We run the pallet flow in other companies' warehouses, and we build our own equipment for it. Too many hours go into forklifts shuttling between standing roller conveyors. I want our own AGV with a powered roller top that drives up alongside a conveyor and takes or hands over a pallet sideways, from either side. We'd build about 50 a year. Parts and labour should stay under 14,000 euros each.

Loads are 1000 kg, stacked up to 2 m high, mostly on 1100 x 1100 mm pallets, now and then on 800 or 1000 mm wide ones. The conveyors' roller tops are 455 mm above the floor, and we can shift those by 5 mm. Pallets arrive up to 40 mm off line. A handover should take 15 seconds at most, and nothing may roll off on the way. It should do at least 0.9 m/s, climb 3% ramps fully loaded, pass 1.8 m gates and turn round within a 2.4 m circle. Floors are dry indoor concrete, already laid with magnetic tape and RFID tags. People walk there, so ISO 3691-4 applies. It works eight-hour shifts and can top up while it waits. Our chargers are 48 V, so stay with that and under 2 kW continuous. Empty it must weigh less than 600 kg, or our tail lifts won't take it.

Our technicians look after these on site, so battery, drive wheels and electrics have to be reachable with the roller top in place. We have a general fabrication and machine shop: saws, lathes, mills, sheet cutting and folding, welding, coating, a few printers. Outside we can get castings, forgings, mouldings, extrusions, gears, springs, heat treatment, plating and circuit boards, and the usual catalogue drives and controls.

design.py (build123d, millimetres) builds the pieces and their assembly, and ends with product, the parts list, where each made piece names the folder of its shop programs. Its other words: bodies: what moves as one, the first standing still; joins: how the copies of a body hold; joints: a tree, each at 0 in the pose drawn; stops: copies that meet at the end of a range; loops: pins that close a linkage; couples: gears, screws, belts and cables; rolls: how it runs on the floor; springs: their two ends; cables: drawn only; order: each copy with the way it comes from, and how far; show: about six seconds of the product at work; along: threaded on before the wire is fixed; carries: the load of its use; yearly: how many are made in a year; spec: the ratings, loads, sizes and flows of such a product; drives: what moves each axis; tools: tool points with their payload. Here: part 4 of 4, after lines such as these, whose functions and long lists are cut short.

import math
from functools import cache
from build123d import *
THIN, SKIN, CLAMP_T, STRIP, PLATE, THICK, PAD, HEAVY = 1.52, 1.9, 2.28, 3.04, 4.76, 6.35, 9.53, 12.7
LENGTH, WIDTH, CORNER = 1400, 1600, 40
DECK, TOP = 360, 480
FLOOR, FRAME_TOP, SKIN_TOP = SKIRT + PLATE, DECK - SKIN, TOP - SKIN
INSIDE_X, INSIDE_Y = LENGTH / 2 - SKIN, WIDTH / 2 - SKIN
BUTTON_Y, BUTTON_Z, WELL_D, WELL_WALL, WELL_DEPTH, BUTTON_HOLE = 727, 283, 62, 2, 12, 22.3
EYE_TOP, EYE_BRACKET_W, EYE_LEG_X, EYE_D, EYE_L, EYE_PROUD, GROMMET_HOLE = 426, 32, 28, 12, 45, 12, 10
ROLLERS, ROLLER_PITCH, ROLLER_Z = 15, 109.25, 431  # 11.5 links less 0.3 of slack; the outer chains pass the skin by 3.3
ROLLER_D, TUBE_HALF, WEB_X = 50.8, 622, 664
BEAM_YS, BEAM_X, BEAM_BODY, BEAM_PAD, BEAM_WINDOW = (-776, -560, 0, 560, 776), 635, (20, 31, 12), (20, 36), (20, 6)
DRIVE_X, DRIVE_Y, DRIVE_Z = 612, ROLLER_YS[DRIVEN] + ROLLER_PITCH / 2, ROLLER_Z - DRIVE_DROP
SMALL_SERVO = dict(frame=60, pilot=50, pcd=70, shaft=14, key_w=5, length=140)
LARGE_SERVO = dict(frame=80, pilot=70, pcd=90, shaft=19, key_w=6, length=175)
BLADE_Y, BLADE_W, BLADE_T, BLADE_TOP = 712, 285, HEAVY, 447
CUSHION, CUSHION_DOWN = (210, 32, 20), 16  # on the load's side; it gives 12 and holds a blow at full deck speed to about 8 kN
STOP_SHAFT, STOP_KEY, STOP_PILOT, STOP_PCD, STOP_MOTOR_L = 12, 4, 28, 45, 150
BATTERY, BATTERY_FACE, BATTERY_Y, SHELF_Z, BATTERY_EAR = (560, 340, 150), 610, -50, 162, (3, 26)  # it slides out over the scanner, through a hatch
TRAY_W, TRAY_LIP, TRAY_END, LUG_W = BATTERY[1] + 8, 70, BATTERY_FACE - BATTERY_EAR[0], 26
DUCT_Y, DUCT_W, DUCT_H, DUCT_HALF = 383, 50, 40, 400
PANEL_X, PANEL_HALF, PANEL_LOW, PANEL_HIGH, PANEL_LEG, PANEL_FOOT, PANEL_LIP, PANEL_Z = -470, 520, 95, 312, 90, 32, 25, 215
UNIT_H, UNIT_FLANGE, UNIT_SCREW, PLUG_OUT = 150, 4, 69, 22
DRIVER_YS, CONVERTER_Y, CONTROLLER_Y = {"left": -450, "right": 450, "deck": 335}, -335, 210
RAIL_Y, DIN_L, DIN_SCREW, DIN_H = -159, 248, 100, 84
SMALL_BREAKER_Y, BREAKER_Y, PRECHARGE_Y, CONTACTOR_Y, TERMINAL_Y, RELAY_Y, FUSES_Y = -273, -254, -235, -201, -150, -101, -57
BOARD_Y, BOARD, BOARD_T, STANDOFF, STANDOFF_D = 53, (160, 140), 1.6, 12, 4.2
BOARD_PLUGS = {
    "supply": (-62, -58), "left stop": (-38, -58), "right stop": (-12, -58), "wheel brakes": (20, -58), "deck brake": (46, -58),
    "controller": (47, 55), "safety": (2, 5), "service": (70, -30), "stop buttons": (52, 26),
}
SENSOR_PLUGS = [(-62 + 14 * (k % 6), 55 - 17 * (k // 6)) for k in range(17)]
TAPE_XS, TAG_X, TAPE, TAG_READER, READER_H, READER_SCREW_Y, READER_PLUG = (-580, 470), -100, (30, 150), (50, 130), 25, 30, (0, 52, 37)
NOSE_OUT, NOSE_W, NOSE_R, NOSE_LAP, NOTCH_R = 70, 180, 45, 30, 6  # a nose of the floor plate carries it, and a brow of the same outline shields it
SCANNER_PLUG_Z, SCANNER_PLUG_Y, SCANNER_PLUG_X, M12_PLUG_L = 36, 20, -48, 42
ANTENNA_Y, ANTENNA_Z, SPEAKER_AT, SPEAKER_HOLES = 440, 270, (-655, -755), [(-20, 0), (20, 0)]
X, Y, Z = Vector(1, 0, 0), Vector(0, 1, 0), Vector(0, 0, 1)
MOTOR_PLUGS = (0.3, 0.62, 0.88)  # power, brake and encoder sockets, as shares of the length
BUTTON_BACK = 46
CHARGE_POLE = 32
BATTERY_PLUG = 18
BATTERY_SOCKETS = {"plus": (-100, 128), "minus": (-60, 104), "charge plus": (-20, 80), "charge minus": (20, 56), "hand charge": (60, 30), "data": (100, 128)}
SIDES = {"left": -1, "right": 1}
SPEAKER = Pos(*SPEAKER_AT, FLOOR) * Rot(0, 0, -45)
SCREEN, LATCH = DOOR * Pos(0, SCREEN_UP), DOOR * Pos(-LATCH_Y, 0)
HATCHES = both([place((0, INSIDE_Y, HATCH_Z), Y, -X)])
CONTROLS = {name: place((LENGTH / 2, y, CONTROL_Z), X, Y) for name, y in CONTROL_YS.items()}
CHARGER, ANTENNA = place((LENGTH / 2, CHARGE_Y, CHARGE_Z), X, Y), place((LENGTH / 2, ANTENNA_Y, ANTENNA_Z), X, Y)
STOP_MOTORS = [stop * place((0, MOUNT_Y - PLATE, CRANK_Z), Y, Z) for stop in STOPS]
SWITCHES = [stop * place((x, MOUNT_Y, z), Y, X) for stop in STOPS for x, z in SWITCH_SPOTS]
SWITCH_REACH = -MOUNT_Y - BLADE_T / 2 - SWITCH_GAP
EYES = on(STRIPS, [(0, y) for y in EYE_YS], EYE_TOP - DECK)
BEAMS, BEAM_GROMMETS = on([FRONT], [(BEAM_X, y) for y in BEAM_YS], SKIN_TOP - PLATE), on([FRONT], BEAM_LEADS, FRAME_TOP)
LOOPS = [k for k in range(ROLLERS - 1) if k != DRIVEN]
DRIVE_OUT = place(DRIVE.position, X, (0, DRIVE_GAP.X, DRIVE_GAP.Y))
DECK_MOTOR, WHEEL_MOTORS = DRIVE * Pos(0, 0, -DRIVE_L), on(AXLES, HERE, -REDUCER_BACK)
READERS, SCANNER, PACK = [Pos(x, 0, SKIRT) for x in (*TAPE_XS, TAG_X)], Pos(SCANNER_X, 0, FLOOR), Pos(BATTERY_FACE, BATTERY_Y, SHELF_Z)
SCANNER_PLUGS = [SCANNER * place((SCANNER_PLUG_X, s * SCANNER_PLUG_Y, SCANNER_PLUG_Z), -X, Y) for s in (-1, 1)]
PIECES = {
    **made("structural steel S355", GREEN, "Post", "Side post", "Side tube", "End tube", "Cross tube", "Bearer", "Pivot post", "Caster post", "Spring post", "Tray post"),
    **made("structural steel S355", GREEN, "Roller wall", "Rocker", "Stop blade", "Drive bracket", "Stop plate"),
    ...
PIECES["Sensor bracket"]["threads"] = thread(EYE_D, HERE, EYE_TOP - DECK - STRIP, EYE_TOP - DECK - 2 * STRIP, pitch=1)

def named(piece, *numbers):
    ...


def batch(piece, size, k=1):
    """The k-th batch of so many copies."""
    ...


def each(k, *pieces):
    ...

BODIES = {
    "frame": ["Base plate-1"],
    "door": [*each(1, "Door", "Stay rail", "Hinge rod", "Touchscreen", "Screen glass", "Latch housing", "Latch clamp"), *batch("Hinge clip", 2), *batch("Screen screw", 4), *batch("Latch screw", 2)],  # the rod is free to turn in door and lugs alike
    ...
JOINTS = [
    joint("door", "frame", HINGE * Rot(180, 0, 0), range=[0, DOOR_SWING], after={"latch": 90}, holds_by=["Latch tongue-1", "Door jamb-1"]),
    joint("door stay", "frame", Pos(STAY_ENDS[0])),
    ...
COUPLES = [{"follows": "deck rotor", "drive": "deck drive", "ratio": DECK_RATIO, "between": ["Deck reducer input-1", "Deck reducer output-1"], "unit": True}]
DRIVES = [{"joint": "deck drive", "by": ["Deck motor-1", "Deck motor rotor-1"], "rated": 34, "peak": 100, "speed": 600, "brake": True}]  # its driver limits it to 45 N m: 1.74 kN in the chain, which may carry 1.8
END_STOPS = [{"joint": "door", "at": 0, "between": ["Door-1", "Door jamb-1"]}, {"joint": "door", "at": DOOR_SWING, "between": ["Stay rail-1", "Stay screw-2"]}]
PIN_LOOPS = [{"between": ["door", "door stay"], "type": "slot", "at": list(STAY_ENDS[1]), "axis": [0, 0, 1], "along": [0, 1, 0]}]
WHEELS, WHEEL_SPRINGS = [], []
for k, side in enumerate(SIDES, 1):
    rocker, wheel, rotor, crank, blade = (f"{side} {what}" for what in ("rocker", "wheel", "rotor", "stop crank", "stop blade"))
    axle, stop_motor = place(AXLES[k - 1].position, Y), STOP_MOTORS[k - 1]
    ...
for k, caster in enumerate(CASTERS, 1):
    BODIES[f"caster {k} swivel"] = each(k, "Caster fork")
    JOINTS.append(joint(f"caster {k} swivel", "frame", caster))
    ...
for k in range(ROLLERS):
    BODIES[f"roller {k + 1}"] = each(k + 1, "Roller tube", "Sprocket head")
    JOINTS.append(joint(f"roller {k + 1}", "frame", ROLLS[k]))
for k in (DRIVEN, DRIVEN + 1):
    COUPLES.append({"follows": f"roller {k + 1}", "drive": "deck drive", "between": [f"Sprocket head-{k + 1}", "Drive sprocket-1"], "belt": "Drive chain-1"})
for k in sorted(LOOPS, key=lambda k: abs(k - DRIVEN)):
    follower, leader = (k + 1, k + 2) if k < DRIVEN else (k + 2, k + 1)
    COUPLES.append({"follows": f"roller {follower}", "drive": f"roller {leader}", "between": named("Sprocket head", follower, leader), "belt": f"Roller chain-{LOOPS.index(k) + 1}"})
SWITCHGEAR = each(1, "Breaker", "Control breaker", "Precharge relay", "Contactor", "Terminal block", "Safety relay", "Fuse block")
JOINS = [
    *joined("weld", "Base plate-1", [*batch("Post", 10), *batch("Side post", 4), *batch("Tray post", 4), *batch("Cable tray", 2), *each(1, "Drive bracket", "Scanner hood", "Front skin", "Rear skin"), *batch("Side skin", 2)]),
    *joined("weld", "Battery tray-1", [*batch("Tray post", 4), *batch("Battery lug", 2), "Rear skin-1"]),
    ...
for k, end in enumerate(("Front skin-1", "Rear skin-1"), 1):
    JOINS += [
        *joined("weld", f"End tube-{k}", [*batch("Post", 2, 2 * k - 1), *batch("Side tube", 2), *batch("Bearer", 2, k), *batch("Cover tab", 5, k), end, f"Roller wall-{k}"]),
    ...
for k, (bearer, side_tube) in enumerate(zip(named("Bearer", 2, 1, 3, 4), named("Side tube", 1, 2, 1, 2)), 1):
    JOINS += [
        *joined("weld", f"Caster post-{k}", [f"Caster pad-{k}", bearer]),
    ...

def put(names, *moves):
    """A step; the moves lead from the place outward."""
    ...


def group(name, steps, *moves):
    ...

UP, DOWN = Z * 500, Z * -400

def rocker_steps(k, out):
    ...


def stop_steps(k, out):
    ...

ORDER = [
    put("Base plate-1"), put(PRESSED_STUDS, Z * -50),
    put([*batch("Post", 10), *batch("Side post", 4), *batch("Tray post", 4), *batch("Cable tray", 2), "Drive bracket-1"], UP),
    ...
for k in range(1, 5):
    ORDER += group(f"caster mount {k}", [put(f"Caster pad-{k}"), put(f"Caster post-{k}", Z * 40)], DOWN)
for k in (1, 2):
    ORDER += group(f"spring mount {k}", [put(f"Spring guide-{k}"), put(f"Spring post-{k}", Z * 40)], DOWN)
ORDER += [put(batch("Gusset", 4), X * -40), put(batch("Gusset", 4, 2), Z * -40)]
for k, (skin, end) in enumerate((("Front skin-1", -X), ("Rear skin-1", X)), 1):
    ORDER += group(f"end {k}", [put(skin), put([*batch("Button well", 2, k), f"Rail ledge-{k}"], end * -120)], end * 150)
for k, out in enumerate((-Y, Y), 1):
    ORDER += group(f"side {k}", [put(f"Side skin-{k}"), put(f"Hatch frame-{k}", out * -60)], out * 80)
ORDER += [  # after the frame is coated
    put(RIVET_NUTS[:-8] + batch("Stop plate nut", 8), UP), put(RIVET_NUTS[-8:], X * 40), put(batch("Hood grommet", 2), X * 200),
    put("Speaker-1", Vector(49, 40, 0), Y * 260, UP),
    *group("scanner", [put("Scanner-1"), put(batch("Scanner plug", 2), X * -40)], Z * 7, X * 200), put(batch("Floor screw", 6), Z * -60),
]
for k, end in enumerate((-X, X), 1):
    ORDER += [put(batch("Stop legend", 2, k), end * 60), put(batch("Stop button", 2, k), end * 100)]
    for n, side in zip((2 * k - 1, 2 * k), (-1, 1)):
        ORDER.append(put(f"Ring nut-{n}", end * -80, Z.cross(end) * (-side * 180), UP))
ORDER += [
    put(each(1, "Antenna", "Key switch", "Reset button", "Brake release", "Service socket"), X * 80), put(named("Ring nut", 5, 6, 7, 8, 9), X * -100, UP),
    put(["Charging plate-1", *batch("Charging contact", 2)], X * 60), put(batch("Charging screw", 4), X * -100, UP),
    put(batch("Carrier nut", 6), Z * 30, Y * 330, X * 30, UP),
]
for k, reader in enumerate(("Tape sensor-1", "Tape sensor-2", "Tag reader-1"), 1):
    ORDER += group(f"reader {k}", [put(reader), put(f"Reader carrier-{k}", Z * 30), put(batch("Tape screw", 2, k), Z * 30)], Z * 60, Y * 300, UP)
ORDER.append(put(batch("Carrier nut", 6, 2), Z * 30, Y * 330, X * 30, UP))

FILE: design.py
for k, out in enumerate((-Y, Y), 1):
    ORDER += [
        put(f"Buffer-{2 * k - 1}", DOWN), *group(f"drive unit {k}", rocker_steps(k, out), DOWN), put(batch("Seat bolt", 4, k), DOWN),
        *group(f"rocker stop {k}", [put(f"Spring screw-{k}"), put(f"Buffer washer-{k}", Z * 130), put(f"Buffer-{2 * k}", Z * 130)], DOWN),  # with the tail jacked up against the spring
    ]
for k in range(1, 5):
    ORDER += [put(each(k, "Caster plate", "Caster fork") + batch("Caster wheel", 2, k), X * 10, DOWN), put(batch("Caster screw", 4, k), DOWN)]
ORDER += [
    put("Hinge washer-1", X * -60),
    *group("door", [
        put("Door-1"), put("Stay rail-1", X * 50), put(["Touchscreen-1", "Screen glass-1"], X * -80), put(batch("Screen screw", 4), X * 70),
        put(["Latch housing-1", "Latch spindle-1"], X * -60), put("Latch clamp-1", X * 60), put(batch("Latch screw", 2), X * 60),
    ], X * -80),
    put("Hinge rod-1", DOWN), put("Hinge clip-1", X * 80, UP), put("Hinge clip-2", X * 80, UP),
    put("Latch tongue-1", X * 80, UP), put("Tongue washer-1", X * 80, UP), put("Tongue screw-1", X * 80, UP),
    put("Stay bar-1", X * 120, UP), put(batch("Stay screw", 2), Z * -25, X * 120, UP),
    *group("electrics", [
        put("Electrical plate-1"), put(batch("Standoff", 6), X * 110), put(batch("Plate nut", 12), X * -40), put("Mounting rail-1", X * -40), put(batch("Mounting rail screw", 2), X * -40),
        put(SWITCHGEAR, X * -150),
        put([*batch("Servo driver", 3), "Converter-1", "Controller-1"], X * -150), put(batch("Unit screw", 10), X * -150),
        put("Interface board-1", X * -150), put(batch("Board screw", 6), X * -150),
    ], UP),
    put(batch("Lock nut", 4), UP),
    *group("deck drive", [
        put(each(1, "Deck reducer", "Deck reducer output", "Deck reducer input")), put(["Deck motor-1", "Deck motor rotor-1"], X * -60), put(batch("Motor screw", 4, 3), X * -180),
        put("Drive sprocket-1", X * 60), put("Sprocket screw-1", DRIVE_OUT.x_axis.direction * 100),
    ], X * -90, Z * 12, Y * (BATTERY_Y - DRIVE_Y), Z * -42, X * 600),  # through the battery's opening
    put(batch("Tension washer", 4), X * 120), put(batch("Tension screw", 4), X * 120), put("Jack screw-1", UP),
]
for k, out in enumerate((-Y, Y), 1):
    ORDER += [
        *group(f"stop {k}", stop_steps(k, out), UP), put(batch("Stop plate screw", 4, k), UP),
        *group(f"hatch {k}", [put(f"Hatch-{k}"), put(f"Optical link-{k}", out * -30), put(batch("Link screw", 2, k), out * 30)], out * 60), put(batch("Hatch screw", 8, k), out * 30),
    ]
ORDER += [put(["Front cover-1", "Rear cover-1", "Battery lid-1"], UP), put("Chain guard-1", UP), put(batch("Cover screw", 30) + batch("Cover grommet", 5), UP)]
for k in (1, 2):
    ORDER += group(f"sensor strip {k}", [
        put(f"Sensor strip-{k}"), put(batch("Sensor bracket", 4, k), Z * 40), put(batch("Grommet", 4, k), Z * 15, Y * 40),
        put(batch("Load sensor", 4, k), Z * 70), put(batch("Sensor nut", 4, k + 1), Z * 40),
    ], UP)
ORDER.append(put(batch("Strip screw", 8), UP))
ORDER += [
    *[put(each(k + 1, "Roller tube", "Sprocket head", "Roller shaft"), Z * 150) for k in range(ROLLERS)],
    *[{"put": [name], "in_place": "wound"} for name in [*batch("Roller chain", len(LOOPS)), "Drive chain-1"]],  # closed by a connecting link
    put("Drive hatch-1", X * 40), put(batch("Drive hatch screw", 4), X * 40),
    *group("front rail", [put("Beam rail-1"), put([*batch("Beam pad", 5), "Shaft keeper-1"], Z * -60), put(batch("Beam sensor", 5), Z * -60), put(batch("Beam screw", 10), Z * -60)], UP),
    *group("rear rail", [put("Guide rail-1"), put(["Guard comb-1", "Shaft keeper-2"], Z * -60)], UP), put(batch("Rail screw", 18), UP),
    put("Battery-1", X * 700), put(batch("Battery screw", 4), X * 130), put("Battery hatch-1", X * 40), put(batch("Battery hatch screw", 4), X * 40),
]

# ---------------------------------------------------------------- cables
# Rails, both extra-low voltage and isolated from the frame, which sheds its static charge through the tyres
#   48 V: battery (150 A, own fuse), 63 A breaker, contactor, distribution block; 10 mm2 cores. From there 30 A fuses and 4 mm2 pairs to the
#         three servo drivers (18 A rated and 54 A peak for a wheel, 10 A and 14 A for the deck).
#         The precharge relay fills the drivers through 22 ohm (2.4 A) for a second, before the contactor closes.
#         The charging plate feeds the battery's own charge port (50 A). The protection board opens that port when it sees a charger's voltage,
#         with the controller on or off. A hand charger plugs into the battery's face, behind its hatch.
#   24 V: converter (20 A), fed from the main breaker through a 16 A one and turned on by the key switch; 14 A in all while both stop motors start.
#         Two 2.5 mm2 pairs leave it, and every thinner lead lies behind a fuse. One pair feeds the fuse block: 1 A for each driver's logic, 3 A for the
#         controller with what hangs on it, 2 A for the safety relay with scanner and contactor. The other feeds the interface board: 15 A, and behind that
#         3 A for each stop motor, 3 A for brakes and relay coils, 2 A for the brake release and 0.75 A for the sensors. The service input has 2 A.
# Loads
#   Wheel and deck motors: their servo driver, by a motor cable and an encoder cable.
#   Three paths of the safety relay, each of two force-guided contacts in series, lie on plug J6 of the board, behind the 3 A fuses: one for each
#         stop motor, and one for the brakes and the relays' coils. All three are read back.
#   Brakes (0.5 A each): relays K3 (wheels) and K4 (deck) of the board open them once the servos hold; a 28 V suppressor lets them close fast.
#         A diode ahead of the relays' coils keeps the brakes' dying current out of the relays' transistors when the safety relay cuts it.
#   Brake release: while its key is held, two NC contacts open both channels of the safety relay, which takes the torque off and drops K3.
#         Its NO contact then feeds the wheel brakes alone, through the rest contact of K3, from the 24 V rail or from a supply on the service socket.
#         That current first passes a third NC contact of each stop button (plug J9), so any of them applies the brakes with the key held.
#   Stop motors (2 A each, 5 A at the start): relays K1 and K2 of the board, whose outputs are read back.
#   Load sensors, beams and blade switches: plugs J11 to J27 of the board. The vehicle doesn't travel, and no blade rises, while a mouth's beam is broken.
#   Screen, tape sensors, tag reader, optical links, speaker, antenna and battery data: the controller, which also commands drivers and board.
#   Stop buttons: the safety relay, in two channels. It drops contactor, torque, brake current and both stop motors at once, and stays off until the reset button is pressed.
#   Scanner: its warning field tells the controller to slow down. Its protective field makes the safety relay call for a powered stop, and take off torque and
#         brake current 1 s later; the contactor stays closed. The relay picks the fields by both wheels' encoders, a short one for docking at 0.1 m/s.
#   The vehicle travels scanner first. It backs off a charger or turns on the spot only in marked zones and with the speaker sounding,
#         and the safety relay holds it under 0.3 m/s there (ISO 3691-4).
# A cable of several cores is drawn as one, and its plugs and the ties that hold it in the trays are left off


def cable(d, finish, *corners):
    """A cable through corners, each a point of the frame or (body, point), bent to 3.5 diameters."""
    bodies, points = zip(*[c if isinstance(c[0], str) else ("frame", c) for c in (tuple(c) for c in corners)])
    points = [Vector(p) for p in points]
    ways = [(b - a).normalized() for a, b in zip(points, points[1:])]
    through = [(bodies[0], points[0], ways[0])]
    for body, p, before, after in zip(bodies[1:], points[1:], ways, ways[1:]):
        reach = 3.5 * d * math.tan(math.radians(before.get_angle(after)) / 2)
        through += [(body, p - before * reach, before), (body, p + after * reach, after)]
    through.append((bodies[-1], points[-1], ways[-1]))
    return {"d": d, "finish": f"{finish} rubber", "through": [[body, [round(v, 2) for v in p], [round(v, 3) for v in way]] for body, p, way in through]}


def plug(y, u, edge=-1):
    """The mouth of a plug on the bottom (-1) or top (1) of a unit on the electrical plate."""
    return Vector(PANEL_X - PLUG_OUT, y + u, PANEL_Z + edge * UNIT_H / 2)


def terminal(y, out, edge=-1):
    return Vector(PANEL_X - out, y, PANEL_Z + edge * DIN_H / 2)


def board_plug(u, v, out=40):
    """From a plug of the board straight out to where the cable turns."""
    foot = Vector(PANEL_X + SKIN - STANDOFF - BOARD_T, BOARD_Y - u, PANEL_Z + v)
    return [foot, foot - X * out]


def level(point, z):
    return Vector(point.X, point.Y, z)


def jumper(d, finish, start, end, z):
    """From one plug to another by way of height z."""
    start, end = (p if isinstance(p, list) else [p] for p in (start, end))
    return cable(d, finish, *start, level(start[-1], z), level(end[-1], z), *end[::-1])


LANES = {side: iter([(side * (DUCT_Y + 9 * i), FLOOR + 7 + 9 * k) for k in range(4) for i in range(-2, 3)]) for side in (-1, 1)}


def trunk(d, finish, start, side, x, height, *rest):
    """From the electrical plate down to the floor, along the tray of that side to x, up to that height and on."""
    start, (y, z) = start if isinstance(start, list) else [start], next(LANES[side])
    return cable(d, finish, *start, level(start[-1], z), (-DUCT_HALF - 25, y, z), (x, y, z), (x, y, height), *rest)


def spot(frame, *point):
    return (frame * Pos(*point)).position


def motor_sockets(frame, servo):
    return [spot(frame, servo["frame"] / 2 + 14, 0, -share * servo["length"]) for share in MOTOR_PLUGS]


def to_battery(name):
    """Round the corner of the battery, along its hatch and into a socket."""
    mouth, along = spot(PACK, BATTERY_PLUG, *BATTERY_SOCKETS[name]), BATTERY_FACE + 55
    return (along, BATTERY_Y - TRAY_W / 2 - 50, mouth.Z), (along, mouth.Y, mouth.Z), mouth


def to_reader(reader):
    mouth = spot(reader, *READER_PLUG)
    return level(mouth, 110), mouth


def to_scanner(side):
    tail, across = spot(SCANNER_PLUGS[side > 0], 0, 0, M12_PLUG_L), 520
    return side, across, FLOOR + 90, (across, tail.Y, tail.Z), tail


def to_control(name, aside=0):
    tail = spot(CONTROLS[name], aside, 0, -BUTTON_BACK)
    return -1, 540, tail.Z, tail - X * 50, tail


CABLES = [
    *[trunk(d, colour, start, -1, 570, to_battery(pole)[-1].Z, *to_battery(pole)) for d, colour, pole, start in (
        (6, "red", "plus", terminal(BREAKER_Y, 30)), (6, "black", "minus", terminal(TERMINAL_Y - 15, 50)), (4, "grey", "data", plug(CONTROLLER_Y, -25)))],
    jumper(6, "red", terminal(BREAKER_Y, 25, 1), terminal(CONTACTOR_Y + 10, 25, 1), 290),
    jumper(6, "red", terminal(CONTACTOR_Y - 10, 25), terminal(TERMINAL_Y - 15, 25), 145),
    jumper(3, "red", terminal(BREAKER_Y, 54, 1), terminal(PRECHARGE_Y, 38, 1), 275),
    jumper(3, "red", terminal(PRECHARGE_Y, 12), terminal(TERMINAL_Y, 12), 152),
    jumper(3, "red", terminal(BREAKER_Y, 44, 1), terminal(SMALL_BREAKER_Y, 26, 1), 275),
    jumper(3, "red", terminal(SMALL_BREAKER_Y, 30), plug(CONVERTER_Y, -40), 124),
    jumper(3, "black", terminal(TERMINAL_Y, 48, 1), plug(CONVERTER_Y, 40, 1), 326),
    *[jumper(9, "black", terminal(TERMINAL_Y + u, out), plug(y, -38), z) for y, u, out, z in zip(DRIVER_YS.values(), (0, 15, 15), (38, 25, 50), (85, 85, 95))],
    jumper(7, "black", plug(CONVERTER_Y, 40), board_plug(*BOARD_PLUGS["supply"]), 100),
    jumper(7, "black", plug(CONVERTER_Y, 26), terminal(FUSES_Y - 8, 40), 110),
    jumper(4, "black", terminal(FUSES_Y + 12, 22), plug(CONTROLLER_Y, -64), 112),
    jumper(4, "black", terminal(FUSES_Y - 8, 15), terminal(RELAY_Y, 15), 150),
    *[jumper(3, "blue", terminal(FUSES_Y + u, 22, 1), plug(y, 38, 1), z) for y, u, z in zip(DRIVER_YS.values(), (-12, 0, 12), (312, 338, 333))],
    jumper(3, "yellow", terminal(RELAY_Y - 14, 15, 1), terminal(CONTACTOR_Y, 55, 1), 275),
    jumper(3, "yellow", terminal(RELAY_Y - 14, 64, 1), terminal(PRECHARGE_Y, 62, 1), 282),
    jumper(7, "yellow", terminal(RELAY_Y + 14, 28, 1), board_plug(*BOARD_PLUGS["safety"]), 298),
    jumper(5, "grey", terminal(RELAY_Y + 14, 46, 1), plug(CONTROLLER_Y, -25, 1), 328),
    *[jumper(3, "yellow", terminal(RELAY_Y, out, 1), plug(y, -38, 1), z) for y, out, z in zip(DRIVER_YS.values(), (40, 52, 64), (305, 305, 310))],
    *[jumper(4, "green", plug(DRIVER_YS[name], 38), terminal(RELAY_Y + 14 * side, 44), 122) for name, side in SIDES.items()],
    jumper(4, "purple", plug(CONTROLLER_Y, 50, 1), plug(DRIVER_YS["deck"], -20, 1), 318),
    jumper(4, "purple", plug(DRIVER_YS["deck"], 20, 1), plug(DRIVER_YS["right"], -20, 1), 318),
    jumper(4, "purple", plug(DRIVER_YS["right"], 20, 1), plug(DRIVER_YS["left"], 20, 1), 345),
    jumper(6, "grey", plug(CONTROLLER_Y, -50, 1), board_plug(*BOARD_PLUGS["controller"]), 322),
    cable(4, "grey", plug(CONTROLLER_Y, -51), level(plug(CONTROLLER_Y, -51), 110), *to_reader(READERS[0])),
    *[trunk(4, "grey", plug(CONTROLLER_Y, u), 1, reader.position.X, 110, *to_reader(reader)) for reader, u in zip(READERS[1:], (51, 25))],
    trunk(5, "yellow", terminal(RELAY_Y, 30), *to_scanner(-1)),
    trunk(5, "grey", plug(CONTROLLER_Y, 64), *to_scanner(1)),
    trunk(3, "black", plug(CONVERTER_Y, -26), *to_control("key")),
    trunk(3, "blue", terminal(RELAY_Y - 14, 84), *to_control("reset")),
    trunk(4, "black", board_plug(BOARD_PLUGS["service"][0], BOARD_PLUGS["service"][1] + 5, 55), *to_control("release", -4)),
    trunk(4, "yellow", terminal(RELAY_Y + 14, 84), *to_control("release", 4)),
    trunk(4, "black", board_plug(BOARD_PLUGS["service"][0], BOARD_PLUGS["service"][1] - 5), *to_control("socket")),
    trunk(3, "black", plug(CONTROLLER_Y, 38), 1, 430, ANTENNA_Z, (470, ANTENNA_Y, ANTENNA_Z), spot(ANTENNA, 0, 0, -24)),
    cable(3, "black", plug(CONTROLLER_Y, -38), level(plug(CONTROLLER_Y, -38), 82), (-610, -470, 82), (-625, -560, 145), (-630, -660, 145), spot(SPEAKER, 0, 50, 96), spot(SPEAKER, 0, 16, 96)),
    cable(5, "grey", plug(CONTROLLER_Y, 25, 1), level(plug(CONTROLLER_Y, 25, 1), 332), (-600, 330, 332), (-600, 330, 150), (-620, 450, 130),  # a hanging loop lets the door open
          ("door", (-668, 530, 200)), ("door", (-668, 470, 240)), ("door", (-668, 160, 240)), ("door", spot(SCREEN, -110, -30, -70)), ("door", spot(SCREEN, -50, -30, -70)), ("door", spot(SCREEN, -50, -30, -40))),
]
for pole, colour, u in (("charge plus", "red", CHARGE_POLE), ("charge minus", "black", -CHARGE_POLE)):
    bolt, way = spot(CHARGER, u, 0, -20), to_battery(pole)
    CABLES.append(cable(6, colour, bolt, bolt - X * 60, level(bolt - X * 60, way[-1].Z), *way))

for name, frame, servo, side in (("left", WHEEL_MOTORS[0], LARGE_SERVO, -1), ("right", WHEEL_MOTORS[1], LARGE_SERVO, 1), ("deck", DECK_MOTOR, SMALL_SERVO, 1)):
    u, v = BOARD_PLUGS["deck brake" if name == "deck" else "wheel brakes"]
    brake = board_plug(u if name == "deck" else u + 5 * side, v)
    leads = ((8, "orange", plug(DRIVER_YS[name], -20)), (4, "black", brake), (6, "green", plug(DRIVER_YS[name], 20)))
    for n, ((d, colour, start), end) in enumerate(zip(leads, motor_sockets(frame, servo))):
        if name == "deck":
            CABLES.append(trunk(d, colour, start, side, end.X, 347, level(end, 347), end))
        else:  # a loop over the motor lets the rocker swing
            CABLES.append(trunk(d, colour, start, side, -150 + 20 * n, 225, level(end, 225), (f"{name} rocker", end)))

SENSOR_INPUTS = iter(SENSOR_PLUGS)
for k, (name, side) in enumerate(SIDES.items()):
    tail = spot(STOP_MOTORS[k], 0, 0, -STOP_MOTOR_L)
    CABLES.append(trunk(5, "black", board_plug(*BOARD_PLUGS[f"{name} stop"]), side, 30, tail.Z, (0, side * 450, tail.Z), tail))
    for switch in SWITCHES[2 * k : 2 * k + 2]:
        tail = spot(switch, 0, 0, SWITCH_REACH - EYE_L)
        CABLES.append(trunk(3, "grey", board_plug(*next(SENSOR_INPUTS), 55), side, tail.X, tail.Z, tail))
    tail = spot(HATCHES[k], 0, -33, -12)
    CABLES.append(trunk(4, "grey", plug(CONTROLLER_Y, 12 * side), side, -165, 178, (-165, tail.Y, 178), (-60, tail.Y, 125), level(tail, 125), tail))
    front, rear = (Vector(end * (INSIDE_X - WELL_DEPTH + 1 - BUTTON_BACK), side * BUTTON_Y, BUTTON_Z) for end in (-1, 1))
    relay = terminal(RELAY_Y, 82 + 6 * side, 1)
    CABLES.append(cable(4, "yellow", front, front + X * 30, (front.X + 30, relay.Y + side * 60, BUTTON_Z + 15), level(relay, BUTTON_Z + 15), relay))
    CABLES.append(trunk(4, "yellow", terminal(RELAY_Y, 60 + 12 * side), side, rear.X - 50, BUTTON_Z, rear - X * 50, rear))
    (u, v), front, rear = BOARD_PLUGS["stop buttons"], front - Z * 6, rear - Z * 6  # their third contacts
    start = board_plug(u - 15 * side, v, 85)
    CABLES.append(cable(3, "red", front, front + X * 40, (front.X + 40, start[-1].Y + side * 60, front.Z), level(start[-1], front.Z), *start[::-1]))
    CABLES.append(trunk(3, "red", board_plug(u - 5 * side, v, 85), side, rear.X - 60, rear.Z, rear - X * 60, rear))

for eye in EYES:
    tail, start = spot(eye, 0, 0, EYE_PROUD - EYE_L), board_plug(*next(SENSOR_INPUTS), 70)
    if tail.X < 0:
        CABLES.append(jumper(3, "grey", start, tail, 336))
    else:
        CABLES.append(trunk(3, "grey", start, 1 if tail.Y > 0 else -1, 560, 336, level(tail, 336), tail))

for beam, hole in zip(BEAMS, BEAM_GROMMETS):  # along the rail, and down between two rollers
    tail, drop, start = spot(beam, BEAM_BODY[0] / 2, 0, -BEAM_BODY[2] / 2), hole.position, board_plug(*next(SENSOR_INPUTS), 70)
    run = tail - X * 11
    CABLES.append(cable(3, "grey", tail, run, (run.X, drop.Y, run.Z), level(drop, DECK + 50), level(drop, 330), level(start[-1], 330), *start[::-1]))

PAYLOAD = 1000
product = {
    "name": "Roller-deck AGV",
    "yearly": 50,
    "pieces": PIECES,
    "bodies": BODIES,
    "joins": JOINS,
    "joints": JOINTS,
    "stops": END_STOPS,
    "loops": PIN_LOOPS,
    "couples": COUPLES,
    "drives": DRIVES,
    "tools": [{"on": "Roller shaft-8", "at": [0, 0, ROLLER_Z + ROLLER_D / 2], "payload_kg": PAYLOAD}],
    "springs": WHEEL_SPRINGS,
    "rolls": {"along": [1, 0, 0], "wheels": WHEELS},
    "cables": CABLES,
    "order": ORDER,
    "carries": [{"on": named("Roller tube", *range(3, 14)), "newtons": PAYLOAD * 9.81}],
    "show": [
        {"move": {"roll": 600, "right stop crank": 180}, "seconds": 2},
        {"move": {"deck drive": -720}, "seconds": 1.5, "steady": True},
        {"move": {"left stop crank": 180}, "seconds": 2},
        {"move": {"roll": 1200}, "seconds": 1},
    ],
    "spec": {
        "size": [LENGTH + NOSE_OUT, WIDTH, TOP],
        "grams": 450000,
        "volts": 48,  # for dry indoor floors: the wheel wells are open underneath
        "watts": 2000,
        "run_hours": 8,
        "loads": [{"on": "Stop blade-2", "newtons": 8000, "way": [0, 1, 0], "at": [0, BLADE_Y - BLADE_T / 2, BLADE_TOP - CUSHION_DOWN - CUSHION[1] / 2]}],  # a pallet's blow at full deck speed
    },
}
